To: design team
Subject: kick-off, miniature electric grippers

Schools and small laboratories want to automate the handling of sample tubes, but few have compressed air. We will sell them two miniature electric parallel grippers from our catalogue: a plain one, and one that also turns what it holds, for caps. We plan 600 of each a year. They are mid-priced: cost matters, but a gripper that wears loose costs us more.

**Both grippers**
- 15 N at each jaw, and a 0.15 kg payload with dry fingertips (friction 0.2, safety factor four).
- Full stroke in 0.5 s; jaw position repeatable within 0.1 mm.
- 24 V, at most 1 A for each driven axis, RS485, four-pole M8 sockets. Control is built in.
- Dry indoor benches, IP20.
- Together no more than 1.4 kg.

**Plain gripper**
- 18 mm total stroke.
- Within 115 mm high, 45 mm wide and 75 mm deep, sockets included.
- Each jaw takes customers' fingertips on a row of six M3 holes at 5 mm pitch.
- Bracket: four M5 on 20 x 26 mm, with two 4 mm dowels midway.

**Turning gripper**
- 8 mm total stroke.
- Endless turning at 720 degrees/s, with 0.2 N m.
- Within 185 mm high on an 80 x 60 mm footprint, including sockets and the sweep of the head, without cables.
- Each finger has two M2.5 holes 5.7 mm apart, the first 3 mm from its tip.
- Bracket: four M3 on 12 x 21 mm, with two 3 mm dowels midway.

Customers make their own fingertips and must be able to service the grippers with hand tools.

We have CNC mills, lathes, printers and an assembly bench. Our usual suppliers cover sheet metal, castings, mouldings, gears, springs, grinding, heat treatment, plating, anodising and circuit boards.

**Design reasoning**

**What the jaws and the cap ask for**

Two jaws at 15 N with friction 0.2 hold 2 x 15 x 0.2 = 6 N. A quarter of that is 1.5 N, the weight of 0.15 kg, so payload follows from jaw force. The harder numbers are 0.2 N m of turning torque, endless rotation and half a second per stroke.

I want one motor size for all three axes: a 28 mm stepper, 51 mm long, with an encoder magnet on its rear shaft and one common driver board behind it. Wound for 0.67 A, it gives about 0.11 N m running and 0.14 N m holding.

**Eighteen millimetres in a short box**

Six holes at 5 mm pitch need a jaw about 30 mm long. With both jaws on one line, two 30 mm jaws and 18 mm of stroke take 78 mm, already over the 75 mm limit. Side by side in separate slots, each jaw sweeps 39 mm and the pair 48 mm. The slots are 26.4 mm apart and the body is 51 mm long.

A pinion between two racks then moves both jaws equally. With 12 teeth of module 0.5 its pitch radius is 3 mm, so 30 N in all needs 0.09 N m. Allowing 10% for losses, the motor gives 0.11 x 0.9 / 0.003 = 33 N, or 16.5 N a jaw. That margin is thin. The tip runs in a 683 bearing in the top plate, which steadies the long pinion when one jaw touches first.

Each jaw rides on a bought size 5 ball guide, because plain slots would wear and tilt. The jaw's lip rests on the side of its guide block and so sets the tooth mesh without adjustment. Jaws and pinion are 42CrMo4 for wear. The jaws' feet stop against posts on the guide plate.

**Turning without twisting the grip**

For the second gripper I first consider putting the motors in line. That adds another 51 mm to a stack that is already 164 mm high, and breaks the 185 mm limit. Turning the grip motor with the head would need slip rings. So the motors stand side by side: the grip motor under the spindle, the turn motor 30.6 mm to one side.

Spur gears at 2:1 on those centres need a 40.8 mm wheel, in a case that is otherwise 30 mm wide. A GT2 belt with 16 and 32 teeth needs only a 20 mm pulley, and the standard 110 mm loop fits the centres. It gives 0.22 N m before losses, rated at 0.2. The belt pulls 0.2 / 0.0102 = 20 N, shared by about seven teeth on the small pulley.

The grip motor has a Tr5 x 2 lead screw. Its nut lifts a brass carriage, 15.9 mm square in a 16 mm way, so the carriage can't turn. Two 623 bearings in the carriage hold a push rod that runs up through the hollow spindle. The rod turns with the head while the carriage stands still, so turning doesn't change the finger gap and no cable crosses a moving joint.

In the head, the rod's cross pin rocks two forked levers whose ball tips move the fingers. A 45-degree wedge would also fit, but at friction 0.15 it loses about a quarter of the force. The rod travels 5.2 mm for 4 mm at each finger. The pin always stays 8 mm to the side of each pivot, and the lever's tip arm is 7 mm. Each finger ideally gets 0.60 of the rod force when open and 0.85 when closed. The open end governs: 15 N there needs 25 N at the rod. Gripping outward adds up to 12 N of spring force, which makes 37 N against a rated 45 N. The software has to correct the current for finger position.

That spring sits between rod and spindle, pushes toward closed with 8 to 12 N, and takes up the play of nut and swivel.

The screw motor is wound for 1.5 A, yet the full 0.67 A that a board can give still makes 0.063 x 2π x 0.5 / 0.002 = 99 N in a jam. With the spring's 8 N this puts about 91 N on each closed finger and bends the lever's neck to about 210 MPa where it is 1.95 mm thick, and the fork's 1.45 mm thick prongs to about 370 MPa at the slot's root. All three figures double if one finger alone is blocked. The levers are therefore case-hardened 16MnCr5, which also suits the ground fork and ball; the prongs need a jam test on one finger. A pupil's fingertip caught in the gap would take that force too. The grip board therefore needs two fixed current limits, not in the model yet: one that leaves 37 N at the moving rod for opening, and one that leaves 25 - 8 = 17 N for closing, where the spring helps. A closing jam then makes about 99 x 17 / 45 = 37 N, or (37 + 8) x 0.85 = 38 N at each finger; stroke time and this pinch have to be tested.

The fingers, rail and balls come as one preloaded guide unit. Grinding small raceways ourselves for 600 a year makes no sense.

**Holding the spindle both ways**

The grip's thrust returns through the spindle. The lower 6801 bearing is clamped in the lower case and takes it in both directions. The upper one floats under a 60 N wave washer, so case tolerances can't jam the pair. A ring nut clamps the keyed pulley between their inner rings. Two dowels align the case halves.

The belt must be tensioned with the case shut. The turn motor's plate hangs on four sprung shoulder screws in slots with ±0.6 mm of travel, and a screw through the end lip pulls it outward. That screw is 7 mm long: its tip stays 0.8 mm from the motor's pilot at the outer end of travel.

**Making 600 of each**

The housings and plates are milled from 6061-T6 and anodised. Castings would still need the same bores, seats and threads machined, and 600 a year pays back little tooling. Pocket corners suit ordinary cutters. The spindle and push rod are turned from 303 stainless. The bearing clamp and retainer are laser-cut from 304 sheet.

**Boards and leads**

Each board leads its driver's heat, estimated at up to 0.6 W, through a soft pad into a housing boss. Supply and RS485 share one M8 socket for each board, so the turning gripper has two host cables. A reed switch in the upper case sees a magnet in the head and gives the home position. Its lead runs outside, behind the column, to the turn motor's cap.

**Building and reaching the parts**

The turning gripper goes together upward: motor, swivel, column, lower case, spring and spindle. The loose belt goes over the spindle pulley, then the turn motor rises into it. The upper case closes, the belt is tensioned, and head, levers and finger guide follow. Changing a belt means removing the finger guide, levers, head and upper case and lowering the turn motor. That takes hand tools only, but it is slow.

In the plain gripper, motor, bracket, guides, pinion and jaws form one unit. The body slides over it, and four screws through the body's end faces hold it.

**Check against the brief**

- Jaw force: met by calculation, 16.5 N a jaw on the plain gripper. With the turning gripper's fingers open, the limits leave an ideal 15 N in motion, but at standstill (37 + 12) x 0.60 = 29 N closing and (81 - 12) x 0.60 = 41 N opening, which covers lever friction. Gripping from inside, the plain gripper will work against closing springs still to be added and has at most 0.14 x 0.9 / 0.003 / 2 - 5 = 16 N a jaw at standstill, which is to be tested. Guide friction is to be tested.
- Payload: met at 0.15 kg.
- Stroke: met, 18 and 8 mm.
- Time: met by rated speed, 9 / 22 = 0.41 s and 5.2 / 13 = 0.40 s. Acceleration is to be tested, on the turning gripper with its current limits set.
- Repeatability: to be tested. Four 0.02 mm clearances in the lever train can add up to about 0.08 mm at a finger.
- Turning: endless and 720 degrees/s, met by calculation with the motor at 2 x 120 = 240 rpm. The 0.2 N m leaves only 9% of the motor's torque for belt and bearing losses, so it is to be tested, as is the finger guide under that torque.
- Plain gripper's size: met without the closing springs it still needs, 100.4 x 37 x 67 mm with socket against 115 x 45 x 75; their room, inside or in the 8 mm of width left, is to be worked out.
- Turning gripper's size: met, 163.8 mm high on about 70 x 50 mm with gland and head sweep, within 185 and 80 x 60.
- Mass: estimated at 1.2 kg for the pair; to be weighed.
- Supply, at most 1 A for each axis, and built-in control over RS485: to be tested.
- Fingertip holes, bracket patterns and sockets: met, with six M3 at 5 mm and two M2.5 at 5.7 mm, M5 on 20 x 26 mm and M3 on 12 x 21 mm, dowels midway, and four-pole M8. On the turning gripper the bracket can't use the face beside the turn motor, and the switch lead passes behind the rear face.
- IP20: intended, to be tested; the housings aren't sealed.
- Service with hand tools: met, with the bonded tip bearing replaced as part of its top plate.
- Wear: not shown; play after long running has to be measured on both grippers.
- Cost: not costed.

There is no brake, so a firm grip is lost with the supply, and a falling tube can break and cut someone. Holding on without supply is missed on the plain gripper: before release it needs a spring of at least 5 N pulling each jaw closed, so that 2 x 5 x 0.2 = 2 N holds a 1.5 N tube gripped from outside. One gripped from inside would still fall, so its instructions must forbid carrying glass that way. On the turning one the spring alone still presses each finger with at least 6 N, and 2 x 6 x 0.2 = 2.4 N holds a 1.5 N tube gripped from outside; whether the screw holds one gripped from inside has to be tested. The model doesn't yet have the plain gripper's closing springs. Their room, anchoring and stiffness have to be worked out: a pull of more than 21 - 15 = 6 N with the jaws open would leave less than 15 N for gripping from inside.

Some other weak spots stay open. Smooth fingertips on a 16 mm cap slip at 2 x 15 x 0.2 x 0.008 = 0.05 N m, so using the full torque needs tips shaped to the cap; I still have to ask whether customers can make them. Even with the current limits, a jam in opening makes 99 x 37 / 45 = 81 N, most of which may fall on one small swivel bearing, whose static rating has to be checked and whose life needs a test.

design.py (build123d, millimetres) builds the pieces and their assembly, and ends with product, the parts list, where each made piece names the folder of its shop programs. Its other words: bodies: what moves as one, the first standing still; joins: how the copies of a body hold; joints: a tree, each at 0 in the pose drawn; stops: copies that meet at the end of a range; loops: pins that close a linkage; couples: gears, screws, belts and cables; springs: their two ends; cables: drawn only; order: each copy with the way it comes from, and how far; show: about six seconds of the product at work; stands: false if it is held, hung or bolted down; mounted: what a wall, door or bench holds; along: threaded on before the wire is fixed; yearly: how many are made in a year; spec: the ratings, loads, sizes and flows of such a product; turn: leaves its place by turning; drives: what moves each axis; tools: tool points with their payload; unit: two parts of one bought reducer or screw. Part 1 of 3:

FILE: design.py
"""Two miniature electric grippers: the rotary one with its motors side by side, and the box one with sliding jaws."""

from math import acos, asin, cos, degrees, pi, radians, sin, tan

from build123d import *


# ---------------------------------------------------------------- holes and edges
PITCH = {1.6: 0.35, 2: 0.4, 2.5: 0.45, 3: 0.5, 5: 0.8, 6: 1, 8: 1}
CLEAR = {1.6: 1.8, 2: 2.2, 2.5: 2.7}
COUNTERBORE = {1.6: 3.3, 2: 4.1, 2.5: 4.8}
CROSS_HEAD = {1.6: 3, 2: 3.8, 2.5: 4.7}  # ISO 7046
COUNTERSINK = {1.6: 3.5, 2: 4.4, 2.5: 5.5}
LEAD_IN = 0.3
SEAM = 0.2
CLAMP_GAP = 0.15  # a clamped bearing stands this far out of its seat
DOWEL_D, DOWEL_L, DOWEL_SLIP = 2, 6, 2.02  # an m6 pin is bonded in the H7 hole of one piece and slips into the other

# ---------------------------------------------------------------- stepper, rear cap and board
MOTOR_W, MOTOR_L, MOTOR_CORNER = 28.2, 51, 1.6
FRONT_BELL, REAR_BELL, LAMINATION_BANDS, LAMINATION_DEPTH = 7.5, 6.5, 24, 0.08
MOTOR_BOLTS, PILOT_D, PILOT_H, SHAFT_D = 11.5, 22, 2, 5  # NEMA 11 face
SHAFT_L, SHAFT_FLAT, SHAFT_TAIL, ROTOR_D = 10, 2, 2.5, 15
PILOT_SEAT_D, PILOT_SEAT_H = PILOT_D + 0.05, PILOT_H + 0.2
MOTOR_SCREW_GRIP, MOTOR_TAP_DEPTH, BOARD_TAP_DEPTH = 1.8, 4, 4.5
CAP_H, CAP_POST_H, CAP_POST = 16.5, 2.2, 9.05
CAP_RELIEF, CAP_RELIEF_H = 8.9, 2.2
CAP_ROOM, CAP_ROOM_R, CAP_FLOOR = 12.8, 2.2, 3.2
INLET_W, INLET_Y, INLET_R, INLET_TOP, INLET_DEPTH = 22, MOTOR_W / 2 + 5, 2, 13.5, 8.5  # a boss at the cap's back
SOCKET_AT, SOCKET_THREAD_L, GLAND_AT, GLAND_L, GLAND_THREAD_L = (4.2, 7.9), 5, (-5.8, 6.8), 11, INLET_Y - CAP_ROOM  # M8x1 for the socket and M6 for a gland
BOARD_HALF, BOARD_ARM, BOARD_R, BOARD_T = 12.3, 8.55, 1.7, 1.2
BOARD_BOLTS, SPACER_H = [(-9.5, 0), (9.5, 0)], 7
BOARD_Z = -MOTOR_L - SPACER_H - BOARD_T
HOST_X, SWITCH_X, PLUG_Y, MOTOR_SOCKET_Y = 3, GLAND_AT[0], 6.3, -9.7  # sockets on the board, set back so that their plugs lie inside the cap
DRIVER_AT, DRIVER_W, DRIVER_H = (0.5, -3.9), 4.1, 1
PAD_W, PAD_R, PAD_T, PAD_GAP = 6.4, 1, 2.5, 2.3  # a soft pad leads the driver's heat into a boss of the housing
PAD_SEAT_H = CAP_H - SPACER_H - BOARD_T - PAD_GAP
ENCODER_MAGNET = (6, 2.5)

# ---------------------------------------------------------------- rotary gripper: frame
FRAME_W, FRAME_CORNER, PLATE_CORNER = 30, 1.3, 1
GRIP_PLATE_H, COLUMN_H, LOWER_H, UPPER_H, TURN_PLATE_H = 5, 33, 16, 12, 4.5
GRIP_PLATE_Z = CAP_H + MOTOR_L
COLUMN_Z = GRIP_PLATE_Z + GRIP_PLATE_H
LOWER_Z = COLUMN_Z + COLUMN_H
UPPER_Z = LOWER_Z + LOWER_H
TOP_Z = UPPER_Z + UPPER_H
SPIGOT_D, SPIGOT_BORE, SPIGOT_H, SPIGOT_SEAT_D, SPIGOT_SEAT_H = 19.75, 18, 0.8, 19.8, 1
WAY_W, WAY_R = 16, 4.5  # the carriage's way through the column
COLUMN_BOLT_R, COLUMN_BOLT_SEAT = 12.4, 30.8
POCKET_AT, POCKET_H, FACET_AT, FACET_ANGLE = 8.75, 16.3, 16.9, 30
MOUNT_X, MOUNT_ROWS, MOUNT_DEPTH, MOUNT_MOUTH = 6, (6, 16.5, 27), 4.5, 4
CASE_L, LIP_W, LIP_Z, RECESS_H = 65, 2.7, 1, 6.5
CASE_END = FRAME_W / 2 - CASE_L
CASE_BOLT, CASE_BOLT_SEAT, CASE_BOLT_DEPTH = 11, 6.4, 7
CENTRES = 30.6
TURN_PLATE_Z = LOWER_Z + RECESS_H - TURN_PLATE_H
TURN_BOLT_X, TURN_BOLT_Y, TENSION_TRAVEL, TENSION_SLOT_W = 7.4, 10.3, 1.2, 3.1
TENSION_SCREW_L = 7  # its tip stays clear of the motor's pilot over the whole travel
SHOULDER_D, SHOULDER_L, SHOULDER_HEAD, SHOULDER_THREAD_L = 3, 3, (5, 2), 3.8  # M2 shoulder screws
SLOT_WASHER, SLOT_WASHER_GAP = (3.2, 7, 0.5), 0.7  # DIN 137
BELT_ROOM_X, BELT_ROOM_W, BELT_ROOM_R, BELT_FLOOR = (-42.4, -8), 27.8, 2.5, RECESS_H + SHOULDER_L - SLOT_WASHER_GAP
PULLEY_ROOM_D, PULLEY_WAY_W, PULLEY_HOLE_D = 24.2, 22, 16  # the belt, 1.4 over its teeth, passes round the pulley's flange
POST_AT, POST_D = (-18.5, 0), 5.5
COVER_BOLTS = [(-46.6, -11), (-46.6, 11), POST_AT, (6.3, -12.4), (6.3, 12.4)]
COVER_BOLT_DEPTH = 5
CASE_DOWELS = [(-5.5, -12.8), (-5.5, 12.8)]
HOLLOW_X, HOLLOW_W, HOLLOW_H = (-42, -23), 26, 9.5
SWITCH_AT, SWITCH_SLOT_D = (13.5, 9.3), 4.2
SWITCH_D, SWITCH_Y, SWITCH_RIB_W, SWITCH_SCREW_Y, SWITCH_LEAD_D = 4.1, (-14.2, 16.5), 2.7, -4.5, 2.6

# ---------------------------------------------------------------- rotary gripper: spindle and belt
SPINDLE_BEARING = (12, 21, 5)
SPINDLE_RING_D, BEARING_SHOULDER_D = 14.5, 19.2
RING_NUT_D, RING_NUT_H, RING_NUT_FLATS, SPINDLE_PITCH = 17, 3, 15, 0.75
SPINDLE_RELIEF_D, SPINDLE_RELIEF = 10.9, (2.7, 4.2)
PULLEY_H, PULLEY_BORE, PULLEY_BOSS_H, RING_STEP = 9, SPINDLE_BEARING[0] + 0.02, 1.4, 0.5
FLANGE_D, FLANGE_H = 20.8, 0.7
PULLEY_Z = LOWER_Z + RING_NUT_H + SPINDLE_BEARING[2]
UPPER_BEARING_Z = PULLEY_Z + PULLEY_H
CLAMP_D, CLAMP_T, CLAMP_BOLT_X, CLAMP_BOLT_Y, CLAMP_EAR_R, CLAMP_EAR_PLAY, CLAMP_BOLT_DEPTH = 23.8, 1.2, 11.2, 5.2, 2.3, 0.2, 4.4
CLAMP_FLOOR = PULLEY_Z - LOWER_Z - CLAMP_GAP
WAVE_WASHER, SPINDLE_STEP = (17, 20.7, 0.7), 1.2
UPPER_SEAT_H = UPPER_BEARING_Z + SPINDLE_BEARING[2] + WAVE_WASHER[2] - UPPER_Z
SPINDLE_HEAD_D, SPINDLE_BORE = 18.4, 7.5
KEY_W, KEY_L, KEY_FLOOR, KEY_ROOF = 2, 6, 4.8, 7  # DIN 6885 key 2 x 2, as deep as the hollow spindle bears
KEY_Z = PULLEY_Z + PULLEY_H / 2
BELT_PITCH, BELT_W, BELT_T, BELT_LINE, TOOTH_D, TOOTH_H = 2, 6, 0.63, 0.254, 1.11, 0.75  # GT2
GROOVE_D, GROOVE_DEPTH, GROOVE_FLARE, GROOVE_TIP_R = 1.2, 0.76, 10, 0.15
SMALL_TEETH, LARGE_TEETH, BELT_TEETH = 16, 32, 55
SMALL_R, LARGE_R = (teeth * BELT_PITCH / (2 * pi) - BELT_LINE for teeth in (SMALL_TEETH, LARGE_TEETH))
BELT_Z = PULLEY_Z + (PULLEY_H - BELT_W) / 2
MOTOR_PULLEY_Z, MOTOR_PULLEY_D, MOTOR_PULLEY_HUB = TURN_PLATE_Z + 2.9, 13, 4.5

# ---------------------------------------------------------------- rotary gripper: head and fingers
HEAD_Z, HEAD_D, HEAD_H, DISC_H, DISC_FILLET = TOP_Z + 0.8, 33, 10.5, 5.2, 0.5
HEAD_BOLTS, HEAD_BOLT_SEAT, HEAD_BOLT_BORE = [(0, -7.3), (0, 7.3)], 3, 4.3
HEAD_RECESS_D, HEAD_RECESS_H, HEAD_DOWEL, HEAD_BOLT_DEPTH = SPINDLE_HEAD_D + 0.04, 1, (5, 5), 4.8
SPINDLE_L = HEAD_Z + HEAD_RECESS_H - LOWER_Z
SLOT_W, SLOT_L, SLOT_FLOOR, SLOT_THROUGH_L = 3.1, 28.6, 3.9, 18.2
HOME_MAGNET = (3, 2)
PIVOT_X, PIVOT_H, PIVOT_L, PIVOT_TAP_DEPTH = 8, 7.4, 10, 4
PIVOT_Z = HEAD_Z + PIVOT_H
RAIL_Z, RAIL_L, RAIL_W, RAIL_H, RAIL_CORNER = HEAD_Z + HEAD_H, 36, 16.4, 6, 0.4
CHANNEL_W, CHANNEL_FLOOR, MARK_W, MARK_DEPTH = 6, 2.1, 0.9, 0.25
RAIL_BOLT_X, RAIL_BOLT_Y, RAIL_BOLT_SEAT, RAIL_BOLT_DEPTH = 12.5, 6, 4.3, 4.4
RAIL_DOWELS = [(4.2, -5.8), (-4.2, 5.8)]
TIP_SLOT_L, TIP_SLOT_W = 7.6, 3
BALL_D, BALLS_IN_ROW, ROW_Y, ROW_H = 1.5, 7, 2.75, 4.4  # a row is shorter than its groove by half the travel, so that it rolls
FINGER_GAP, FINGER_T, FINGER_W, FINGER_H, FINGER_TRAVEL = 11.2, 4, 5, 16.7, 4
FINGER_X, FINGER_Z = (FINGER_GAP + FINGER_T) / 2, RAIL_Z + CHANNEL_FLOOR + 0.2
FOOT_X, FOOT_H, FINGER_FILLET, RACE_H = (-7.05, 5.5), 4.3, 1.1, RAIL_Z + ROW_H - FINGER_Z
FINGER_HOLES, FINGER_MOUTH = (FINGER_H - 3, FINGER_H - 8.7), 3
TIP_POCKET_X, TIP_POCKET_D, TIP_POCKET_H = -1.6, 2.62, 3.1
END_PLATE_W, END_PLATE_H, END_PLATE_T, END_PLATE_R, RIVET_PITCH, RIVET_D, RIVET_HEAD_D = 5.8, 4.2, 0.5, 0.6, 2.2, 0.9, 1.5

# ---------------------------------------------------------------- rotary gripper: levers, rod and lead screw
LEVER_T, LEVER_HUB_R, LEVER_BORE, LEVER_ARM = 3, 2.7, DOWEL_SLIP, 7  # the bore is reamed; fork and ball are hardened, then ground
TIP_D, NECK_D, NECK_FROM, NECK_FILLET = 2.6, (2.9, 1.3), LEVER_HUB_R, 0.8
ROD_PIN_D, UNHOOK_L = 3, 2.7
FORK_L, FORK_W, FORK_T, FORK_FROM, FORK_SLOT, FORK_ROOT = 10.6, 2 * LEVER_HUB_R, 1.45, 3.5, ROD_PIN_D + 0.02, PIVOT_X - 0.2
TIP_CLOSED = FINGER_X + TIP_POCKET_X - PIVOT_X
LEAN_CLOSED, LEAN_OPEN = (degrees(asin(x / LEVER_ARM)) for x in (TIP_CLOSED, TIP_CLOSED + FINGER_TRAVEL))
SWING = LEAN_OPEN - LEAN_CLOSED
ROD_STROKE = PIVOT_X * tan(radians(SWING))
SCREW_D, SCREW_LEAD, SCREW_L = 5, 2, 16  # Tr5x2
NUT_Z, NUT_D, NUT_L, NUT_FLANGE, NUT_FLANGE_H = COLUMN_Z - 0.8, 8, 11, (17.5, 8), 3
SWIVEL_BEARING = (3, 10, 4)
CARRIAGE_Z, CARRIAGE_W, CARRIAGE_H, CARRIAGE_BORE = NUT_Z + NUT_FLANGE_H, WAY_W - 0.1, 20.8 - CLAMP_GAP, 8.2
CARRIAGE_BOLTS = [(-5, -5), (5, 5)]
RETAINER_Z, RETAINER_W, RETAINER_T, RETAINER_BORE = CARRIAGE_Z + CARRIAGE_H + CLAMP_GAP, 15.5, 1.5, 8
SWIVEL_Z, SWIVEL_SEAT_H = RETAINER_Z - 2 * SWIVEL_BEARING[2], 2 * SWIVEL_BEARING[2] - CLAMP_GAP
ROD_THREAD_L, ROD_RELIEF_D, ROD_RELIEF_W, ROD_COLLAR_D, ROD_COLLAR_H = 3.1, 2.3, 0.8, 5, 1
ROD_Z = SWIVEL_Z - ROD_THREAD_L + 0.5
ROD_L, ROD_PIN_H = RAIL_Z - ROD_STROKE - ROD_Z, PIVOT_Z - ROD_STROKE - ROD_Z
ROD_D, ROD_HEAD_D, ROD_HEAD_L, ROD_SLOT_DEPTH = 7, 6.95, 12, 8.5
ROD_FLANGE_D, ROD_FLANGE_H, ROD_CONE_H = 9.4, 1, 1
# The spring pushes the rod toward closed with 8 to 12 N, which takes up the play of lead nut and swivel.
SPRING_WIRE, SPRING_D, SPRING_COILS, SPRING_FREE, SPRING_L, SPRING_SEAT_D = 0.7, 8.8, 6, 26, 15, 9.2
SPRING_Z = RETAINER_Z + ROD_COLLAR_H + ROD_CONE_H + ROD_FLANGE_H
SPRING_SEAT_H = SPRING_Z + SPRING_L - LOWER_Z

# ---------------------------------------------------------------- box gripper
BOX_AT, BOX_TURN = (-111, -33), 67
BOX_W, BOX_L, BOX_CORNER, BOX_SEAM = 37, 51, 1.1, 0.3
BOTTOM_H, BODY_H, TOP_H = 5, 86, 7
TOP_PLATE_Z = BOTTOM_H + BODY_H
ROOM_W, MOTOR_ROOM_Y, MOTOR_ROOM_R, GEAR_ROOM_L, GEAR_ROOM_R = 33, (-15, 21), 6.5, 47, 4.5
BRACKET_Z, BRACKET_H, BRACKET_PLAY, BRACKET_BORE = 66.5, 7, 0.1, 12
FACE_BOLT_X, FACE_BOLT_Z, FACE_BOLT_DEPTH = 11, 69.2, 6.8
BOX_MOUNT_X, BOX_MOUNT_ROWS, BOX_MOUNT_DEPTH, BOX_MOUNT_MOUTH, BOX_DOWEL_MOUTH = 10, (15.7, 28.7, 41.7), 7, 6.2, 4.9
BOTTOM_BOLT_X, BOTTOM_BOLT_Y, BOTTOM_BOLT_DEPTH = 14.5, 22, 6
NOTCH_Y, NOTCH_W, NOTCH_H = 12, 10.5, 2.5
TOP_BOLTS = [(0, -21), (0, 21)]
TOP_DOWELS = [(-3.2, -17.3), (3.2, 17.3)]
JAW_X, JAW_W, JAW_L, JAW_R, JAW_PROUD, JAW_TRAVEL = 13.2, 5, 30, 1.3, 2.4, 9
JAW_HOLES, JAW_HOLE_PITCH, JAW_HOLE_DEPTH = 6, 5, 5
TRACK_W, TRACK_L, TRACK_R = 5.5, 48.4, 1.35
GUIDE_PLATE_Z, GUIDE_PLATE_W, GUIDE_PLATE_L, GUIDE_PLATE_H, GUIDE_PLATE_R = BRACKET_Z + BRACKET_H, 25, 46.6, 7.5, 2
PLATE_BOLTS, PLATE_BOLT_SEAT, PLATE_BOLT_DEPTH = [(0, -12.8), (0, 12.8)], 4.2, 4.5
GUIDE_PLATE_BORE, GUIDE_DOWELS, STOP_W, STOP_R = 11, [(0, -9), (0, 9)], 11, 0.5
GUIDE_X, GUIDE_SEAT, GUIDE_BOLT_Y, GUIDE_BOLT_SEAT = 8.6, 7, 7.5, 2.1
GUIDE_RAIL, GUIDE_BLOCK, GUIDE_H, BLOCK_BOLTS, BLOCK_Y = (5, 30, 3.6), (12, 19.6, 4.5), 6, 3.5, 4  # 5 mm miniature ball guide
GUIDE_Z, GUIDE_SEAT_W = GUIDE_PLATE_Z + GUIDE_SEAT, GUIDE_RAIL[0] + 0.04
JAW_Z = GUIDE_Z + GUIDE_H
JAW_H = TOP_PLATE_Z + TOP_H + JAW_PROUD - JAW_Z
RACK_Y, RACK_H, JAW_STEP_H, JAW_BOLT_SEAT = (JAW_TRAVEL - JAW_L / 2, JAW_L / 2), 4, 4.8, 2
JAW_LIP_X, JAW_LIP_H = GUIDE_X + GUIDE_BLOCK[0] / 2, 1  # a jaw's lip lies on its block's datum side and so sets the mesh
MODULE, TEETH, SHIFT, BACKLASH, PRESSURE = 0.5, 12, 0.4, 0.02, 20
PITCH_R = MODULE * TEETH / 2
RACK_X = PITCH_R + SHIFT * MODULE
RACK_GAPS = [JAW_TRAVEL + k * pi * MODULE for k in range(-8, 3)]
PINION_Z, PINION_HUB_D, PINION_HUB_H, PINION_BORE_H, PINION_SCREW_H = BRACKET_Z + 2.5, 10, 9.5, 7.8, 6.1
KEY_WAY_W, KEY_WAY_H = 4.4, 3.5  # reaches the pinion's set screw
PINION_NECK_D, PINION_TEETH_Z, PINION_COLLAR_D, PINION_L = 4.6, (18.2, 21.6), 4, 24.8
TIP_BEARING, TIP_RELIEF_D, TIP_RELIEF_H = (3, 7, 3), 5.5, 3.7
TIP_SEAT, TIP_JOURNAL_D = (7.1, 3.2), 2.99  # the top plate is dowelled; the bearing's bond takes up the last hundredths
COVER_Z, COVER_W, COVER_H, COVER_T, COVER_R, COVER_EDGE = 35.5, 32.5, 23, 7, 2, 0.8
COVER_BOLT_X, COVER_ROOM, COVER_ROOM_R, COVER_ROOM_H, HARNESS_HOLE_D = 11.5, (16, 18), 3.5, 2.5, 10

UP, DOWN = (Align.CENTER, Align.CENTER, Align.MIN), (Align.CENTER, Align.CENTER, Align.MAX)
QUARTERS = (0, 90, 180, 270)


# ================================================================ features
def corners(x, y, centre=0):
    return [(centre + i * x, j * y) for i, j in ((1, 1), (-1, 1), (-1, -1), (1, -1))]


MOTOR_HOLES = corners(MOTOR_BOLTS, MOTOR_BOLTS)
COLUMN_BOLTS = [(COLUMN_BOLT_R, 0), (0, COLUMN_BOLT_R), (-COLUMN_BOLT_R, 0), (0, -COLUMN_BOLT_R)]
CASE_BOLTS = corners(CASE_BOLT, CASE_BOLT)
TURN_BOLTS = corners(TURN_BOLT_X, TURN_BOLT_Y, -CENTRES)
CLAMP_BOLTS = corners(CLAMP_BOLT_X, CLAMP_BOLT_Y)
RAIL_BOLTS = corners(RAIL_BOLT_X, RAIL_BOLT_Y)
BOTTOM_BOLTS = corners(BOTTOM_BOLT_X, BOTTOM_BOLT_Y)
GUIDE_BOLTS = corners(GUIDE_X, GUIDE_BOLT_Y)
JAW_BOLTS = [(GUIDE_X, BLOCK_Y - BLOCK_BOLTS), (GUIDE_X, BLOCK_Y + BLOCK_BOLTS)]
JAW_TAPS = [(JAW_X, (k - (JAW_HOLES - 1) / 2) * JAW_HOLE_PITCH) for k in range(JAW_HOLES)]


def above(z, points=((0, 0),)):
    """Places on a face that looks up."""
    return [Pos(x, y, z) for x, y in points]


def below(z, points=((0, 0),)):
    """Places on a face that looks down."""
    return [Pos(x, y, z) * Rot(180, 0, 0) for x, y in points]


def beside(turn, out, points):
    """Places (across, up) on an upright face; turn 0 is the front, 90 the right side."""
    return [Rot(0, 0, turn) * Pos(x, -out, z) * Rot(90, 0, 0) for x, z in points]


def inlet(at):
    """A place (x, z) on the boss of a rear cap."""
    return beside(180, INLET_Y, [(-at[0], at[1])])[0]


def mouth(d):
    """A 90 degree countersink or lead-in, d across at the face."""
    Cone(0, d / 2, d / 2, align=DOWN, mode=Mode.SUBTRACT)


def bore(d, depth, lead=0):
    Cylinder(d / 2, depth, align=DOWN, mode=Mode.SUBTRACT)
    if lead:
        Cone(d / 2 - lead, d / 2 + lead, 2 * lead, align=DOWN, mode=Mode.SUBTRACT)


def drilled(d, depth):
    """A blind hole that ends in the drill's point."""
    bore(d, depth)
    with Locations((0, 0, -depth)):
        Cone(0, d / 2, d / 2 / tan(radians(70)), align=DOWN, mode=Mode.SUBTRACT)


def tapped(d, depth):
    bore(d, depth)
    drilled(d - PITCH[d], depth + 2 * PITCH[d])


def reamed(d, depth):
    bore(d, depth)
    drilled(d - 0.2, depth + 0.6)


def countersunk(d, depth):
    bore(CLEAR[d], depth)
    mouth(COUNTERSINK[d])


def raceways(z):
    """The arches that the two rows of balls run in; one side of each lies in the rail, the other in a finger."""
    with Locations((0, -ROW_Y, z), (0, ROW_Y, z)):
        Cylinder(BALL_D / 2, RAIL_L, rotation=(0, 90, 0), mode=Mode.SUBTRACT)


def rim(part, z):
    """The outer edges of the largest flat face at that height."""
    faces = part.faces().filter_by(Plane.XY).filter_by(lambda face: abs(face.center().Z - z) < 1e-6)
    return faces.sort_by(SortBy.AREA)[-1].outer_wire().edges()


def turned(points):
    """The half section of a turned piece, from (diameter, z) corners."""
    with BuildSketch(Plane.XZ) as section:
        Polygon(*[(d / 2, z) for d, z in points], align=None)
    return section.sketch


# ================================================================ outlines
def chamfered(length, width, corner, x=0):
    with BuildSketch() as outline:
        with Locations((x, 0)):
            Rectangle(length, width)
        chamfer(outline.vertices(), corner)
    return outline.sketch


def rounded(length, width, radius, at=(0, 0)):
    with BuildSketch() as outline:
        with Locations(at):
            RectangleRounded(length, width, radius)
    return outline.sketch


def motor_outline():
    with BuildSketch() as outline:
        add(chamfered(MOTOR_W, MOTOR_W, MOTOR_CORNER))
        fillet(outline.vertices(), 1.2)
    return outline.sketch


def corner_pockets(start, size=12):
    """Four pockets that open outward from start, each rounded about a motor screw."""
    with BuildSketch() as pockets:
        with Locations(*corners(start + size / 2, start + size / 2)):
            RectangleRounded(size, size, MOTOR_BOLTS - start)
    return pockets.sketch


def cross(half, arm, radius):
    """The room between the four screw posts of a rear cap."""
    with BuildSketch() as outline:
        Rectangle(2 * half, 2 * half)
        add(corner_pockets(arm), mode=Mode.SUBTRACT)
    with BuildSketch() as eased:
        add(offset(offset(outline.sketch, -radius, mode=Mode.PRIVATE), radius, mode=Mode.PRIVATE))
    return eased.sketch


def inlet_outline():
    """A rear cap's outline, drawn out at the back."""
    half = MOTOR_W / 2
    side = [(half, 0), (half, half - MOTOR_CORNER), (INLET_W / 2, INLET_Y)]
    with BuildSketch() as outline:
        Polygon(*side, *[(-x, y) for x, y in side[::-1]], align=None)
        fillet(outline.vertices().group_by(Axis.Y)[-1], INLET_R)
        add(motor_outline())
    return outline.sketch


def pad_outline():
    return rounded(PAD_W, PAD_W, PAD_R, DRIVER_AT)


def case_outline():
    return chamfered(CASE_L, FRAME_W, FRAME_CORNER, CASE_END + CASE_L / 2)


def motor_recess():
    """Under the lower case, between the lip and the column's outline."""
    with BuildSketch() as recess:
        with Locations((CASE_END + LIP_W, 0)):
            Rectangle(-CASE_END - LIP_W - FRAME_W / 2 + FRAME_CORNER, 2 * FRAME_W, align=(Align.MIN, Align.CENTER))
        add(chamfered(FRAME_W, FRAME_W, FRAME_CORNER), mode=Mode.SUBTRACT)
    return recess.sketch


def belt_room():
    left, right = BELT_ROOM_X
    with BuildSketch() as room:
        add(rounded(right - left, BELT_ROOM_W, BELT_ROOM_R, ((left + right) / 2, 0)))
        with Locations((right, 0)):
            SlotCenterToCenter(-2 * right, PULLEY_WAY_W)
        with Locations(POST_AT):
            Circle(POST_D / 2, mode=Mode.SUBTRACT)
    return room.sketch


def clamp_outline(across, ear):
    """A disc with four ears."""
    with BuildSketch() as outline:
        Circle(across / 2)
        with Locations(*CLAMP_BOLTS):
            Circle(ear)
    return outline.sketch


def pulley_outline(radius, teeth, first=0):
    """GT2 grooves: a round bottom, flanks that flare, and rounded tips."""
    r, flare = GROOVE_D / 2, radians(GROOVE_FLARE)
    foot = (-r * sin(flare), r * cos(flare))
    top = (foot[0] + r, foot[1] + r * tan(flare))
    with BuildSketch() as groove:
        with BuildLine():
            ThreePointArc(foot, (-r, 0), (foot[0], -foot[1]))
            Polyline((foot[0], -foot[1]), (top[0], -top[1]), top, foot)
        make_face()
    with BuildSketch() as outline:
        with Locations(Rot(0, 0, first)):
            Circle(radius)
        with PolarLocations(radius - GROOVE_DEPTH + r, teeth, first):
            add(groove.sketch, mode=Mode.SUBTRACT)
        fillet(outline.vertices().filter_by(lambda v: Vector(v).length > radius - 0.01), GROOVE_TIP_R)
    return outline.sketch


def belt_half(more):
    """One side of the belt's path, so far outside the pulleys' rims; it starts on +x."""
    slant, large, small = asin((LARGE_R - SMALL_R) / CENTRES), LARGE_R + more, SMALL_R + more
    leaves, meets = ((x - r * sin(slant), r * cos(slant)) for x, r in ((0, large), (-CENTRES, small)))
    with BuildLine() as half:
        RadiusArc((large, 0), leaves, -large)
        Line(leaves, meets)
        RadiusArc(meets, (-CENTRES - small, 0), -small)
    return half.wire()


def case_hollow():
    return rounded(HOLLOW_X[1] - HOLLOW_X[0], HOLLOW_W, 3.5, (sum(HOLLOW_X) / 2, 0))


def lever_outline(slot=FORK_SLOT):
    """Hub and fork; the tip stands on the hub's flat, along y."""
    with BuildSketch() as outline:
        Rectangle(2 * LEVER_HUB_R, NECK_FROM, align=(Align.CENTER, Align.MIN))
        chamfer(outline.vertices().group_by(Axis.Y)[-1], LEVER_HUB_R - LEVER_T / 2)
        Circle(LEVER_HUB_R)
        with Locations(Rot(0, 0, LEAN_OPEN)):
            Rectangle(FORK_L, FORK_W, align=(Align.MAX, Align.CENTER))
            with Locations((-FORK_L, 0)):
                SlotCenterToCenter(2 * (FORK_L - FORK_ROOT), slot, mode=Mode.SUBTRACT)
    return outline.sketch


def fork_step():
    """Where a lever is thinned, so that the two forks pass each other."""
    with BuildSketch() as step:
        with Locations(Rot(0, 0, LEAN_OPEN) * Pos(-FORK_FROM, 0)):
            Rectangle(FORK_L, FORK_W + 3, align=(Align.MAX, Align.CENTER))
    return step.sketch


def tip_section(more=0):
    """Half of a lever's cone and ball; more is stock on the ball."""
    with BuildSketch() as section:
        Polygon((0, NECK_FROM), (NECK_D[0] / 2, NECK_FROM), (NECK_D[1] / 2, LEVER_ARM), (0, LEVER_ARM), align=None)
        with Locations((0, LEVER_ARM)):
            Circle(TIP_D / 2 + more)
        split(bisect_by=Plane.YZ)
        fillet(section.vertices().filter_by(lambda v: v.X > 0.1 and NECK_FROM + 0.1 < v.Y < LEVER_ARM - 0.1), NECK_FILLET)
    return section.sketch


def finger_outline():
    """Seen from the front: x along the rail, y up."""
    with BuildSketch() as outline:
        with Locations((FOOT_X[0], 0)):
            Rectangle(FOOT_X[1] - FOOT_X[0], FOOT_H, align=(Align.MIN, Align.MIN))
        Rectangle(FINGER_T, FINGER_H, align=(Align.CENTER, Align.MIN))
        fillet(outline.vertices().group_by(Axis.Y)[1].sort_by(Axis.X)[1:3], FINGER_FILLET)
        chamfer(outline.vertices().group_by(Axis.Y)[-1], SEAM)
    return outline.sketch


def motor_room():
    return rounded(ROOM_W, MOTOR_ROOM_Y[1] - MOTOR_ROOM_Y[0], MOTOR_ROOM_R, (0, sum(MOTOR_ROOM_Y) / 2))


def bottom_recess():
    """Room under the board, round the boss for its pad, and the notch that airs it."""
    with BuildSketch() as recess:
        add(motor_room())
        add(pad_outline(), mode=Mode.SUBTRACT)
        with Locations((-BOX_W / 2, NOTCH_Y)):
            Rectangle(BOX_W / 2, NOTCH_W)
    return recess.sketch


def stop_posts():
    length = GUIDE_PLATE_L / 2 - RACK_Y[1]
    with BuildSketch() as posts:
        with GridLocations(0, GUIDE_PLATE_L - length, 1, 2):
            RectangleRounded(STOP_W, length, STOP_R)
    return posts.sketch


def jaw_outline():
    """The bar and the rack's foot, seen from above."""
    with BuildSketch() as outline:
        add(rounded(JAW_W, JAW_L, JAW_R, (JAW_X, 0)))
        with Locations((RACK_X - MODULE, RACK_Y[0])):
            Rectangle(JAW_X - RACK_X + MODULE, RACK_Y[1] - RACK_Y[0], align=(Align.MIN, Align.MIN))
    return outline.sketch


def pinion_outline():
    """Involute teeth, the first pointing along +x."""
    alpha = radians(PRESSURE)
    base, root, tip = PITCH_R * cos(alpha), PITCH_R + (SHIFT - 1.25) * MODULE, PITCH_R + (SHIFT + 1) * MODULE
    thick = MODULE * (pi / 2 + 2 * SHIFT * tan(alpha)) - BACKLASH
    half = lambda r: thick / (2 * PITCH_R) + tan(alpha) - alpha - tan(acos(base / r)) + acos(base / r)
    radii = [base + (tip - base) * k / 4 for k in range(5)]
    with BuildSketch() as tooth:
        with BuildLine():
            left, right = ([(r * cos(half(r)), side * r * sin(half(r))) for r in radii] for side in (1, -1))
            Spline(*left)
            Spline(*right)
            ThreePointArc(left[-1], (tip, 0), right[-1])
            Polyline(left[0], (0, 0), right[0])
        make_face()
    with BuildSketch() as outline:
        Circle(root)
        with PolarLocations(0, TEETH):
            add(tooth.sketch)
    return outline.sketch


# ================================================================ pieces of all three motors
def make_rear_cap():
    with BuildPart() as cap:
        extrude(motor_outline(), CAP_H + CAP_POST_H)
        chamfer(rim(cap, 0), LEAD_IN)
        extrude(Pos(0, 0, CAP_RELIEF_H) * inlet_outline(), INLET_TOP - CAP_RELIEF_H)
        with BuildSketch(Plane.XY.offset(CAP_H)):
            Rectangle(2 * MOTOR_W, 2 * MOTOR_W)
            add(corner_pockets(CAP_POST), mode=Mode.SUBTRACT)
        extrude(amount=CAP_POST_H, mode=Mode.SUBTRACT)
        extrude(Pos(0, 0, CAP_FLOOR) * cross(CAP_ROOM, CAP_POST, CAP_ROOM_R), CAP_H - CAP_FLOOR, mode=Mode.SUBTRACT)
        extrude(Pos(0, 0, CAP_FLOOR) * pad_outline(), PAD_SEAT_H - CAP_FLOOR)
        extrude(corner_pockets(CAP_RELIEF), CAP_RELIEF_H, mode=Mode.SUBTRACT)
        with Locations(*below(0, MOTOR_HOLES)):
            bore(CLEAR[2.5], CAP_H + CAP_POST_H)
        for d, at in ((8, SOCKET_AT), (6, GLAND_AT)):
            with Locations(inlet(at)):
                bore(d, INLET_DEPTH)
    return cap.part


def make_driver_board():
    with BuildPart() as board:
        extrude(cross(BOARD_HALF, BOARD_ARM, BOARD_R), BOARD_T)
        with Locations(*above(BOARD_T, BOARD_BOLTS)):
            bore(CLEAR[2], BOARD_T)
    return board.part


# ================================================================ pieces of the rotary gripper
def motor_face(height):
    """The NEMA 11 pilot seat and four sunk screws, in a plate that lies on the motor."""
    with Locations(*below(0)):
        bore(PILOT_SEAT_D, PILOT_SEAT_H, LEAD_IN)
    with Locations(*above(height, MOTOR_HOLES)):
        bore(CLEAR[2.5], height)
        bore(COUNTERBORE[2.5], height - MOTOR_SCREW_GRIP)


def make_grip_motor_plate():
    with BuildPart() as plate:
        extrude(chamfered(FRAME_W, FRAME_W, PLATE_CORNER), GRIP_PLATE_H)
        chamfer(rim(plate, GRIP_PLATE_H), SEAM)
        with Locations(*above(GRIP_PLATE_H)):
            Cylinder(SPIGOT_D / 2, SPIGOT_H, align=UP)
        chamfer(rim(plate, GRIP_PLATE_H + SPIGOT_H), LEAD_IN)
        Hole(SPIGOT_BORE / 2)
        motor_face(GRIP_PLATE_H)
        with Locations(*above(GRIP_PLATE_H, COLUMN_BOLTS)):
            bore(2, GRIP_PLATE_H)
    return plate.part


def make_column():
    with BuildPart() as column:
        extrude(chamfered(FRAME_W, FRAME_W, FRAME_CORNER), COLUMN_H)
        chamfer(rim(column, COLUMN_H), SEAM)
        extrude(rounded(WAY_W, WAY_W, WAY_R), COLUMN_H, mode=Mode.SUBTRACT)
        with Locations(*below(0), *above(COLUMN_H)):
            bore(SPIGOT_SEAT_D, SPIGOT_SEAT_H)
        # room for the motor screws and their key
        extrude(corner_pockets(POCKET_AT), POCKET_H, mode=Mode.SUBTRACT)
        with BuildSketch(Plane.XZ, mode=Mode.PRIVATE) as facet:
            Polygon((FACET_AT, POCKET_H), (FACET_AT + 4, POCKET_H), (FACET_AT + 4, POCKET_H + 4 / tan(radians(FACET_ANGLE))), align=None)
        for turn in QUARTERS:
            extrude(Rot(0, 0, turn + 45) * facet.sketch, 6, both=True, mode=Mode.SUBTRACT)
        with Locations(*above(COLUMN_H, COLUMN_BOLTS)):
            bore(CLEAR[2], COLUMN_H)
            bore(COUNTERBORE[2], COLUMN_H - COLUMN_BOLT_SEAT)
        with Locations(*above(COLUMN_H, CASE_BOLTS)):
            tapped(2.5, CASE_BOLT_DEPTH)
        # each face mounts the gripper: four M3 and two dowel holes
        low, middle, high = ([(-MOUNT_X, z), (MOUNT_X, z)] for z in MOUNT_ROWS)
        for turn in QUARTERS:
            with Locations(*beside(turn, FRAME_W / 2, low + high)):
                tapped(3, MOUNT_DEPTH)
                mouth(MOUNT_MOUTH)
            with Locations(*beside(turn, FRAME_W / 2, middle)):
                reamed(3, MOUNT_DEPTH)
                mouth(MOUNT_MOUTH)
    return column.part


def make_lower_case():
    with BuildPart() as case:
        extrude(case_outline(), LOWER_H)
        chamfer(rim(case, LOWER_H), SEAM)
        extrude(motor_recess(), RECESS_H, mode=Mode.SUBTRACT)
        with Locations((CASE_END, 0)):
            Box(4 * LIP_W, FRAME_W, LIP_Z, align=UP, mode=Mode.SUBTRACT)
        Cylinder(SPIGOT_D / 2, SPIGOT_H, align=DOWN)
        chamfer(rim(case, -SPIGOT_H), LEAD_IN)
        extrude(Pos(0, 0, BELT_FLOOR) * belt_room(), LOWER_H, mode=Mode.SUBTRACT)
        Hole(SPIGOT_BORE / 2)
        extrude(Pos(0, 0, CLAMP_FLOOR) * clamp_outline(PULLEY_ROOM_D, CLAMP_EAR_R + CLAMP_EAR_PLAY), LOWER_H, mode=Mode.SUBTRACT)
        with Locations(*above(CLAMP_FLOOR)):
            bore(SPINDLE_BEARING[1], SPINDLE_BEARING[2] - CLAMP_GAP, LEAD_IN)  # H7 seat of the 6801 that locates the spindle both ways
        with Locations(*above(CLAMP_FLOOR, CLAMP_BOLTS)):
            tapped(1.6, CLAMP_BOLT_DEPTH)
        # the turn motor hangs on sprung shoulder screws in slots, so that the screw in the lip tensions the belt with the case shut
        with BuildSketch(Plane.XY.offset(RECESS_H)):
            with Locations((-CENTRES, 0)):
                Circle(PULLEY_HOLE_D / 2)
            with Locations(*TURN_BOLTS):
                SlotCenterToCenter(TENSION_TRAVEL, TENSION_SLOT_W)
        extrude(amount=BELT_FLOOR - RECESS_H, mode=Mode.SUBTRACT)
        with Locations(*beside(270, -CASE_END, [(0, RECESS_H - TURN_PLATE_H / 2)])):
            countersunk(2, LIP_W)
        with Locations(*above(LOWER_H, CASE_BOLTS)):
            bore(CLEAR[2.5], LOWER_H)
            bore(COUNTERBORE[2.5], LOWER_H - CASE_BOLT_SEAT)
        with Locations(*above(LOWER_H, COVER_BOLTS)):
            tapped(2, COVER_BOLT_DEPTH)
        with Locations(*above(LOWER_H, CASE_DOWELS)):
            reamed(DOWEL_D, DOWEL_L / 2)
    return case.part


def make_upper_case():
    with BuildPart() as case:
        extrude(case_outline(), UPPER_H)
        chamfer(rim(case, 0) + rim(case, UPPER_H), SEAM)
        extrude(case_hollow(), HOLLOW_H, mode=Mode.SUBTRACT)
        Hole(BEARING_SHOULDER_D / 2)
        with Locations(*below(0)):
            bore(SPINDLE_BEARING[1], UPPER_SEAT_H, LEAD_IN)  # H7 seat of a 6801, which floats under its wave washer
        with Locations(*below(0, CASE_DOWELS)):
            reamed(DOWEL_SLIP, DOWEL_L / 2 + 0.5)
        with Locations(*above(UPPER_H, COVER_BOLTS)):
            countersunk(2, UPPER_H)
        with Locations(*beside(0, FRAME_W / 2, [SWITCH_AT])):
            bore(SWITCH_SLOT_D, FRAME_W)  # round slot for a 4 mm cylinder switch
    return case.part


def make_turn_motor_plate():
    with BuildPart() as plate:
        extrude(chamfered(FRAME_W, FRAME_W, PLATE_CORNER), TURN_PLATE_H)
        chamfer(rim(plate, TURN_PLATE_H), SEAM)
        Hole(PILOT_SEAT_D / 2)
        motor_face(TURN_PLATE_H)
        with Locations(*above(TURN_PLATE_H, corners(TURN_BOLT_X, TURN_BOLT_Y))):
            bore(2, TURN_PLATE_H)
        with Locations(*beside(270, FRAME_W / 2, [(0, TURN_PLATE_H / 2)])):
            bore(2, FRAME_W / 2)
    return plate.part


def spindle_profile():
    d, shoulder = SPINDLE_BEARING[0], UPPER_BEARING_Z + SPINDLE_BEARING[2] - LOWER_Z
    return [(d - 1, 0), (d, 0.5), (d, shoulder), (SPINDLE_RING_D, shoulder), (SPINDLE_RING_D, shoulder + SPINDLE_STEP), (SPINDLE_HEAD_D, shoulder + SPINDLE_STEP),
            (SPINDLE_HEAD_D, SPINDLE_L - LEAD_IN), (SPINDLE_HEAD_D - 2 * LEAD_IN, SPINDLE_L)]


def make_spindle():
    with BuildPart() as spindle:
        revolve(turned([(SPINDLE_BORE, 0), *spindle_profile(), (SPINDLE_BORE, SPINDLE_L)]), Axis.Z)
        with BuildSketch(Plane.XY.offset(SPINDLE_RELIEF[0])):
            Circle(SPINDLE_HEAD_D / 2)
            Circle(SPINDLE_RELIEF_D / 2, mode=Mode.SUBTRACT)
        extrude(amount=SPINDLE_RELIEF[1] - SPINDLE_RELIEF[0], mode=Mode.SUBTRACT)
        with Locations(*below(0)):
            bore(SPRING_SEAT_D, SPRING_SEAT_H, LEAD_IN)
        with BuildSketch(*beside(90, KEY_FLOOR, [(0, KEY_Z - LOWER_Z)])):
            SlotOverall(KEY_L, KEY_W, rotation=90)
        extrude(amount=KEY_W, mode=Mode.SUBTRACT)
        with Locations(*above(SPINDLE_L, HEAD_BOLTS)):
            tapped(2, HEAD_BOLT_DEPTH)
        with Locations(*above(SPINDLE_L, [HEAD_DOWEL])):
            reamed(DOWEL_D, DOWEL_L / 2)
    return spindle.part


def ring_nut_profile():
    return [(RING_NUT_D, 0), (RING_NUT_D, RING_NUT_H - RING_STEP), (SPINDLE_RING_D, RING_NUT_H - RING_STEP), (SPINDLE_RING_D, RING_NUT_H)]


def make_ring_nut():
    with BuildPart() as nut:
        revolve(turned([(SPINDLE_BEARING[0], 0), *ring_nut_profile(), (SPINDLE_BEARING[0], RING_NUT_H)]), Axis.Z)
        Box(RING_NUT_D, RING_NUT_FLATS, RING_NUT_H, align=UP, mode=Mode.INTERSECT)
    return nut.part


def make_bearing_clamp():
    with BuildPart() as clamp:
        extrude(clamp_outline(CLAMP_D, CLAMP_EAR_R), CLAMP_T)
        Hole(BEARING_SHOULDER_D / 2)
        with Locations(*above(CLAMP_T, CLAMP_BOLTS)):
            countersunk(1.6, CLAMP_T)
    return clamp.part


def make_head():
    with BuildPart() as head:
        Cylinder(HEAD_D / 2, HEAD_H, align=UP)
        with BuildSketch(Plane.YZ):
            with Locations(*[(side * (RAIL_W + HEAD_D) / 2, DISC_H + HEAD_H / 2) for side in (-1, 1)]):
                RectangleRounded(HEAD_D, HEAD_H, DISC_FILLET)
        extrude(amount=HEAD_D, both=True, mode=Mode.SUBTRACT)
        with Locations(*below(0)):
            bore(HEAD_RECESS_D, HEAD_RECESS_H, LEAD_IN)
            bore(ROD_D, HEAD_H)
        with BuildSketch(Plane.XY.offset(SLOT_FLOOR)):
            SlotOverall(SLOT_L, SLOT_W)
        extrude(amount=HEAD_H, mode=Mode.SUBTRACT)
        with BuildSketch():
            SlotOverall(SLOT_THROUGH_L, SLOT_W)
        extrude(amount=SLOT_FLOOR, mode=Mode.SUBTRACT)
        with Locations(*above(HEAD_H, HEAD_BOLTS)):
            bore(CLEAR[2], HEAD_H)
            bore(HEAD_BOLT_BORE, HEAD_H - HEAD_BOLT_SEAT)
        with Locations(*above(HEAD_H, RAIL_BOLTS)):
            tapped(1.6, RAIL_BOLT_DEPTH)
        with Locations(*above(HEAD_H, RAIL_DOWELS)):
            reamed(DOWEL_D, DOWEL_L / 2)
        with Locations(*below(HEAD_RECESS_H, [HEAD_DOWEL])):
            reamed(DOWEL_SLIP, DOWEL_L / 2 + 0.3)
        with Locations(*below(0, [(SWITCH_AT[0], 0)])):
            bore(HOME_MAGNET[0] + 0.05, HOME_MAGNET[1])
        for turn in (0, 180):
            with Locations(*beside(turn, RAIL_W / 2, [(-PIVOT_X, PIVOT_H), (PIVOT_X, PIVOT_H)])):
                bore(DOWEL_SLIP, RAIL_W / 2)
                tapped(3, PIVOT_TAP_DEPTH)
    return head.part


def make_carriage():
    with BuildPart() as carriage:
        extrude(rounded(CARRIAGE_W, CARRIAGE_W, WAY_R), CARRIAGE_H)
        chamfer(rim(carriage, CARRIAGE_H), LEAD_IN)
        with Locations(*above(CARRIAGE_H)):
            bore(SWIVEL_BEARING[1], SWIVEL_SEAT_H, LEAD_IN)  # seat of two 623
            bore(CARRIAGE_BORE, CARRIAGE_H)
        with Locations(*above(CARRIAGE_H, CARRIAGE_BOLTS)):
            bore(CLEAR[2], CARRIAGE_H)
    return carriage.part


def make_bearing_retainer():
    with BuildPart() as retainer:
        with BuildSketch():
            RectangleRounded(RETAINER_W, RETAINER_W, WAY_R - 0.2)
            Circle(RETAINER_BORE / 2, mode=Mode.SUBTRACT)
            with Locations(*CARRIAGE_BOLTS):
                Circle(CLEAR[2] / 2, mode=Mode.SUBTRACT)
        extrude(amount=RETAINER_T)
    return retainer.part


def rod_profiles():
    """The push rod's journal end, and its head end from the spring's flange on."""
    d, collar, flange = SWIVEL_BEARING[0], RETAINER_Z - ROD_Z, SPRING_Z - ROD_Z
    journal = [(d - 0.7, 0), (d, 0.35), (d, collar), (ROD_COLLAR_D, collar), (ROD_COLLAR_D, collar + ROD_COLLAR_H), (ROD_D, flange - ROD_FLANGE_H), (ROD_FLANGE_D, flange - ROD_FLANGE_H)]
    head = [(ROD_FLANGE_D, flange), (ROD_D, flange), (ROD_D, ROD_L - ROD_HEAD_L - 0.2), (ROD_HEAD_D, ROD_L - ROD_HEAD_L), (ROD_HEAD_D, ROD_L - LEAD_IN), (ROD_HEAD_D - 2 * LEAD_IN, ROD_L)]
    return journal, head


def make_push_rod():
    journal, head = rod_profiles()
    with BuildPart() as rod:
        revolve(turned([(0, 0), *journal, *head, (0, ROD_L)]), Axis.Z)
        with BuildSketch(Plane.XY.offset(ROD_THREAD_L)):
            Circle(ROD_D / 2)
            Circle(ROD_RELIEF_D / 2, mode=Mode.SUBTRACT)
        extrude(amount=ROD_RELIEF_W, mode=Mode.SUBTRACT)
        with Locations(*above(ROD_L)):
            Box(2 * ROD_D, SLOT_W, ROD_SLOT_DEPTH, align=DOWN, mode=Mode.SUBTRACT)
        with Locations(*beside(0, ROD_D / 2, [(0, ROD_PIN_H)])):
            bore(ROD_PIN_D, ROD_D)
    return rod.part


def make_rod_spring():
    with BuildPart() as spring:
        Cylinder(SPRING_D / 2, SPRING_L, align=UP)
        Hole(SPRING_D / 2 - SPRING_WIRE)
    return spring.part


def make_lever():
    with BuildPart() as lever:
        extrude(lever_outline(), LEVER_T / 2, both=True)
        revolve(tip_section(), Axis.Y)
        extrude(Pos(0, 0, FORK_T - LEVER_T / 2) * fork_step(), LEVER_T, mode=Mode.SUBTRACT)
        Cylinder(LEVER_BORE / 2, LEVER_T, mode=Mode.SUBTRACT)
    return lever.part


# ================================================================ pieces of the box gripper
def make_box_body():
    with BuildPart() as body:
        extrude(chamfered(BOX_W, BOX_L, BOX_CORNER), BODY_H)
        chamfer(rim(body, BODY_H), BOX_SEAM)
        extrude(motor_room(), BODY_H, mode=Mode.SUBTRACT)
        extrude(Pos(0, 0, BRACKET_Z - BOTTOM_H) * rounded(ROOM_W, GEAR_ROOM_L, GEAR_ROOM_R), BODY_H, mode=Mode.SUBTRACT)
        with Locations(*below(0, BOTTOM_BOLTS)):
            tapped(2.5, BOTTOM_BOLT_DEPTH)
        for turn in (0, 180):
            with Locations(*beside(turn, BOX_L / 2, [(x, FACE_BOLT_Z - BOTTOM_H) for x in (-FACE_BOLT_X, FACE_BOLT_X)])):
                countersunk(2.5, 3)
        # the mounting face: four M5 and two dowel holes
        low, middle, high = ([(-BOX_MOUNT_X, z - BOTTOM_H), (BOX_MOUNT_X, z - BOTTOM_H)] for z in BOX_MOUNT_ROWS)
        with Locations(*beside(0, BOX_L / 2, low + high)):
            tapped(5, BOX_MOUNT_DEPTH)
            mouth(BOX_MOUNT_MOUTH)
        with Locations(*beside(0, BOX_L / 2, middle)):
            reamed(4, BOX_MOUNT_DEPTH)
            mouth(BOX_DOWEL_MOUTH)
        with Locations(*beside(180, BOX_L / 2, [(0, COVER_Z - BOTTOM_H)])):
            bore(HARNESS_HOLE_D, 6, LEAD_IN)
            with GridLocations(2 * COVER_BOLT_X, 0, 2, 1):
                bore(2, 6)
    return body.part


def make_top_plate():
    with BuildPart() as plate:
        extrude(chamfered(BOX_W, BOX_L, BOX_CORNER), TOP_H)
        chamfer(rim(plate, 0) + rim(plate, TOP_H), BOX_SEAM)
        with BuildSketch():
            with GridLocations(2 * JAW_X, 0, 2, 1):
                RectangleRounded(TRACK_W, TRACK_L, TRACK_R)
        extrude(amount=TOP_H, mode=Mode.SUBTRACT)
        with Locations(*below(0)):
            bore(*TIP_SEAT, LEAD_IN)  # seat of a 683
            bore(TIP_RELIEF_D, TIP_RELIEF_H)
        with Locations(*above(TOP_H, TOP_BOLTS)):
            countersunk(2.5, TOP_H)
        with Locations(*below(0, TOP_DOWELS)):
            reamed(DOWEL_SLIP, DOWEL_L / 2 + 0.3)
    return plate.part

def make_bottom_plate():
    with BuildPart() as plate:
        extrude(chamfered(BOX_W, BOX_L, BOX_CORNER), BOTTOM_H)
        chamfer(rim(plate, 0), BOX_SEAM)
        extrude(Pos(0, 0, BOTTOM_H) * bottom_recess(), -NOTCH_H, mode=Mode.SUBTRACT)
        with Locations(*below(0, BOTTOM_BOLTS)):
            countersunk(2.5, BOTTOM_H)
    return plate.part


def make_motor_bracket():
    length = GEAR_ROOM_L - BRACKET_PLAY
    with BuildPart() as bracket:
        extrude(rounded(ROOM_W - BRACKET_PLAY, length, GEAR_ROOM_R), BRACKET_H)
        chamfer(rim(bracket, 0), LEAD_IN)
        Hole(BRACKET_BORE / 2)
        motor_face(BRACKET_H)
        with Locations(*above(BRACKET_H, TOP_BOLTS)):
            bore(2.5, BRACKET_H)
        with Locations(*above(BRACKET_H, PLATE_BOLTS)):
            tapped(2, PLATE_BOLT_DEPTH)
        with Locations(*above(BRACKET_H, GUIDE_DOWELS)):
            reamed(DOWEL_D, DOWEL_L / 2)
        for turn in (0, 180):
            with Locations(*beside(turn, length / 2, [(x, FACE_BOLT_Z - BRACKET_Z) for x in (-FACE_BOLT_X, FACE_BOLT_X)])):
                tapped(2.5, FACE_BOLT_DEPTH)
    return bracket.part


def make_guide_plate():
    height = TOP_PLATE_Z - GUIDE_PLATE_Z
    with BuildPart() as plate:
        extrude(rounded(GUIDE_PLATE_W, GUIDE_PLATE_L, GUIDE_PLATE_R), GUIDE_PLATE_H)
        extrude(stop_posts(), height)
        with BuildSketch(Plane.XY.offset(GUIDE_SEAT)):
            with GridLocations(2 * GUIDE_X, 0, 2, 1):
                Rectangle(GUIDE_SEAT_W, GUIDE_PLATE_L)
        extrude(amount=GUIDE_PLATE_H, mode=Mode.SUBTRACT)
        Hole(GUIDE_PLATE_BORE / 2)
        Box(GUIDE_PLATE_W, KEY_WAY_W, KEY_WAY_H, align=UP, mode=Mode.SUBTRACT)
        with Locations(*above(height, TOP_BOLTS)):
            bore(CLEAR[2.5], height)
        with Locations(*above(height, TOP_DOWELS)):
            reamed(DOWEL_D, DOWEL_L / 2)
        with Locations(*above(GUIDE_PLATE_H, GUIDE_DOWELS)):
            bore(DOWEL_SLIP, GUIDE_PLATE_H)
        with Locations(*above(GUIDE_PLATE_H, PLATE_BOLTS)):
            bore(CLEAR[2], GUIDE_PLATE_H)
            bore(COUNTERBORE[2], GUIDE_PLATE_H - PLATE_BOLT_SEAT)
        with Locations(*below(0, GUIDE_BOLTS)):
            bore(CLEAR[2], GUIDE_PLATE_H)
            bore(COUNTERBORE[2], GUIDE_BOLT_SEAT)
    return plate.part


def make_jaw():
    flank = lambda depth: (pi * MODULE / 2 + BACKLASH) / 2 - depth * tan(radians(PRESSURE))
    with BuildPart() as jaw:
        extrude(jaw_outline(), RACK_H)
        extrude(Pos(0, 0, -JAW_LIP_H) * rounded(JAW_W, JAW_L, JAW_R, (JAW_X, 0)), JAW_LIP_H + JAW_H)
        chamfer(rim(jaw, JAW_H), LEAD_IN)
        with Locations((JAW_LIP_X, 0)):
            Box(JAW_W, JAW_L, JAW_LIP_H, align=(Align.MAX, Align.CENTER, Align.MAX), mode=Mode.SUBTRACT)
        with Locations((JAW_X, RACK_Y[0], JAW_STEP_H)):
            Box(BOX_W, JAW_L, JAW_STEP_H + JAW_LIP_H, align=(Align.CENTER, Align.MAX, Align.MAX), mode=Mode.SUBTRACT)
        with BuildSketch():
            with Locations(*[(RACK_X, y) for y in RACK_GAPS]):
                Polygon((-MODULE, -flank(-MODULE)), (1.25 * MODULE, -flank(1.25 * MODULE)), (1.25 * MODULE, flank(1.25 * MODULE)), (-MODULE, flank(-MODULE)), align=None)
        extrude(amount=RACK_H, mode=Mode.SUBTRACT)
        with Locations(*above(JAW_H, JAW_TAPS)):
            tapped(3, JAW_HOLE_DEPTH)  # M3 for the user's fingertip
        with Locations(*above(RACK_H, JAW_BOLTS)):
            bore(CLEAR[2], RACK_H)
            bore(COUNTERBORE[2], RACK_H - JAW_BOLT_SEAT)
    return jaw.part


def pinion_profile(teeth_d):
    low, high = PINION_TEETH_Z
    d, collar = TIP_JOURNAL_D, TOP_PLATE_Z - PINION_Z
    return [(PINION_HUB_D, 0), (PINION_HUB_D, PINION_HUB_H), (PINION_NECK_D, PINION_HUB_H), (PINION_NECK_D, low), (teeth_d, low), (teeth_d, high),
            (PINION_COLLAR_D, high), (PINION_COLLAR_D, collar), (d, collar), (d, PINION_L - LEAD_IN), (d - 2 * LEAD_IN, PINION_L)]


def make_pinion():
    with BuildPart() as pinion:
        revolve(turned([(0, 0), *pinion_profile(PINION_NECK_D + 0.2), (0, PINION_L)]), Axis.Z)
        extrude(Pos(0, 0, PINION_TEETH_Z[0]) * pinion_outline(), PINION_TEETH_Z[1] - PINION_TEETH_Z[0])
        with Locations(*below(0)):
            reamed(SHAFT_D, PINION_BORE_H)
            mouth(SHAFT_D + 2 * LEAD_IN)
        with Locations(*beside(90, PINION_HUB_D / 2, [(0, PINION_SCREW_H)])):
            bore(3, PINION_HUB_D / 2)
    return pinion.part


def make_socket_cover():
    with BuildPart() as cover:
        extrude(rounded(COVER_W, COVER_H, COVER_R), COVER_T)
        chamfer(rim(cover, COVER_T), COVER_EDGE)
        extrude(rounded(*COVER_ROOM, COVER_ROOM_R), COVER_ROOM_H, mode=Mode.SUBTRACT)
        with Locations(*above(COVER_T)):
            bore(8, COVER_T)  # M8x1 for the panel socket
            with GridLocations(2 * COVER_BOLT_X, 0, 2, 1):
                countersunk(2, COVER_T)
    return cover.part


# ================================================================ bought units
def make_front_bell():
    with BuildPart() as bell:
        extrude(motor_outline(), -FRONT_BELL)
        Cylinder(PILOT_D / 2, PILOT_H, align=UP)
        Hole(SHAFT_D / 2 + 0.03)
        with Locations(*above(0, MOTOR_HOLES)):
            bore(2.5, MOTOR_TAP_DEPTH)
    return bell.part


def make_stator():
    """Its sides show the laminations as a fine ripple."""
    step = (MOTOR_L - FRONT_BELL - REAR_BELL) / (2 * LAMINATION_BANDS)
    crest, trough = (chamfered(MOTOR_W - 2 * depth, MOTOR_W - 2 * depth, MOTOR_CORNER) for depth in (0, LAMINATION_DEPTH))
    with BuildPart() as stator:
        loft([Pos(0, 0, -FRONT_BELL - k * step) * (trough if k % 2 else crest) for k in range(2 * LAMINATION_BANDS + 1)], ruled=True)
        Hole(ROTOR_D / 2 + 0.15)
    return stator.part


def make_rear_bell():
    with BuildPart() as bell:
        extrude(Pos(0, 0, -MOTOR_L) * motor_outline(), REAR_BELL)
        extrude(Pos(0, 0, -MOTOR_L) * corner_pockets(CAP_POST - 0.1), CAP_POST_H, mode=Mode.SUBTRACT)
        with Locations(*below(-MOTOR_L)):
            bore(SHAFT_D + 0.06, REAR_BELL)
        with Locations(*below(-MOTOR_L, MOTOR_HOLES)):
            bore(2.5, REAR_BELL)
        with Locations(*below(-MOTOR_L, BOARD_BOLTS)):
            bore(2, BOARD_TAP_DEPTH)
        with Locations((0, MOTOR_SOCKET_Y, -MOTOR_L)):
            Box(8, 4, 4, align=UP, mode=Mode.SUBTRACT)  # the leads come out here
    return bell.part
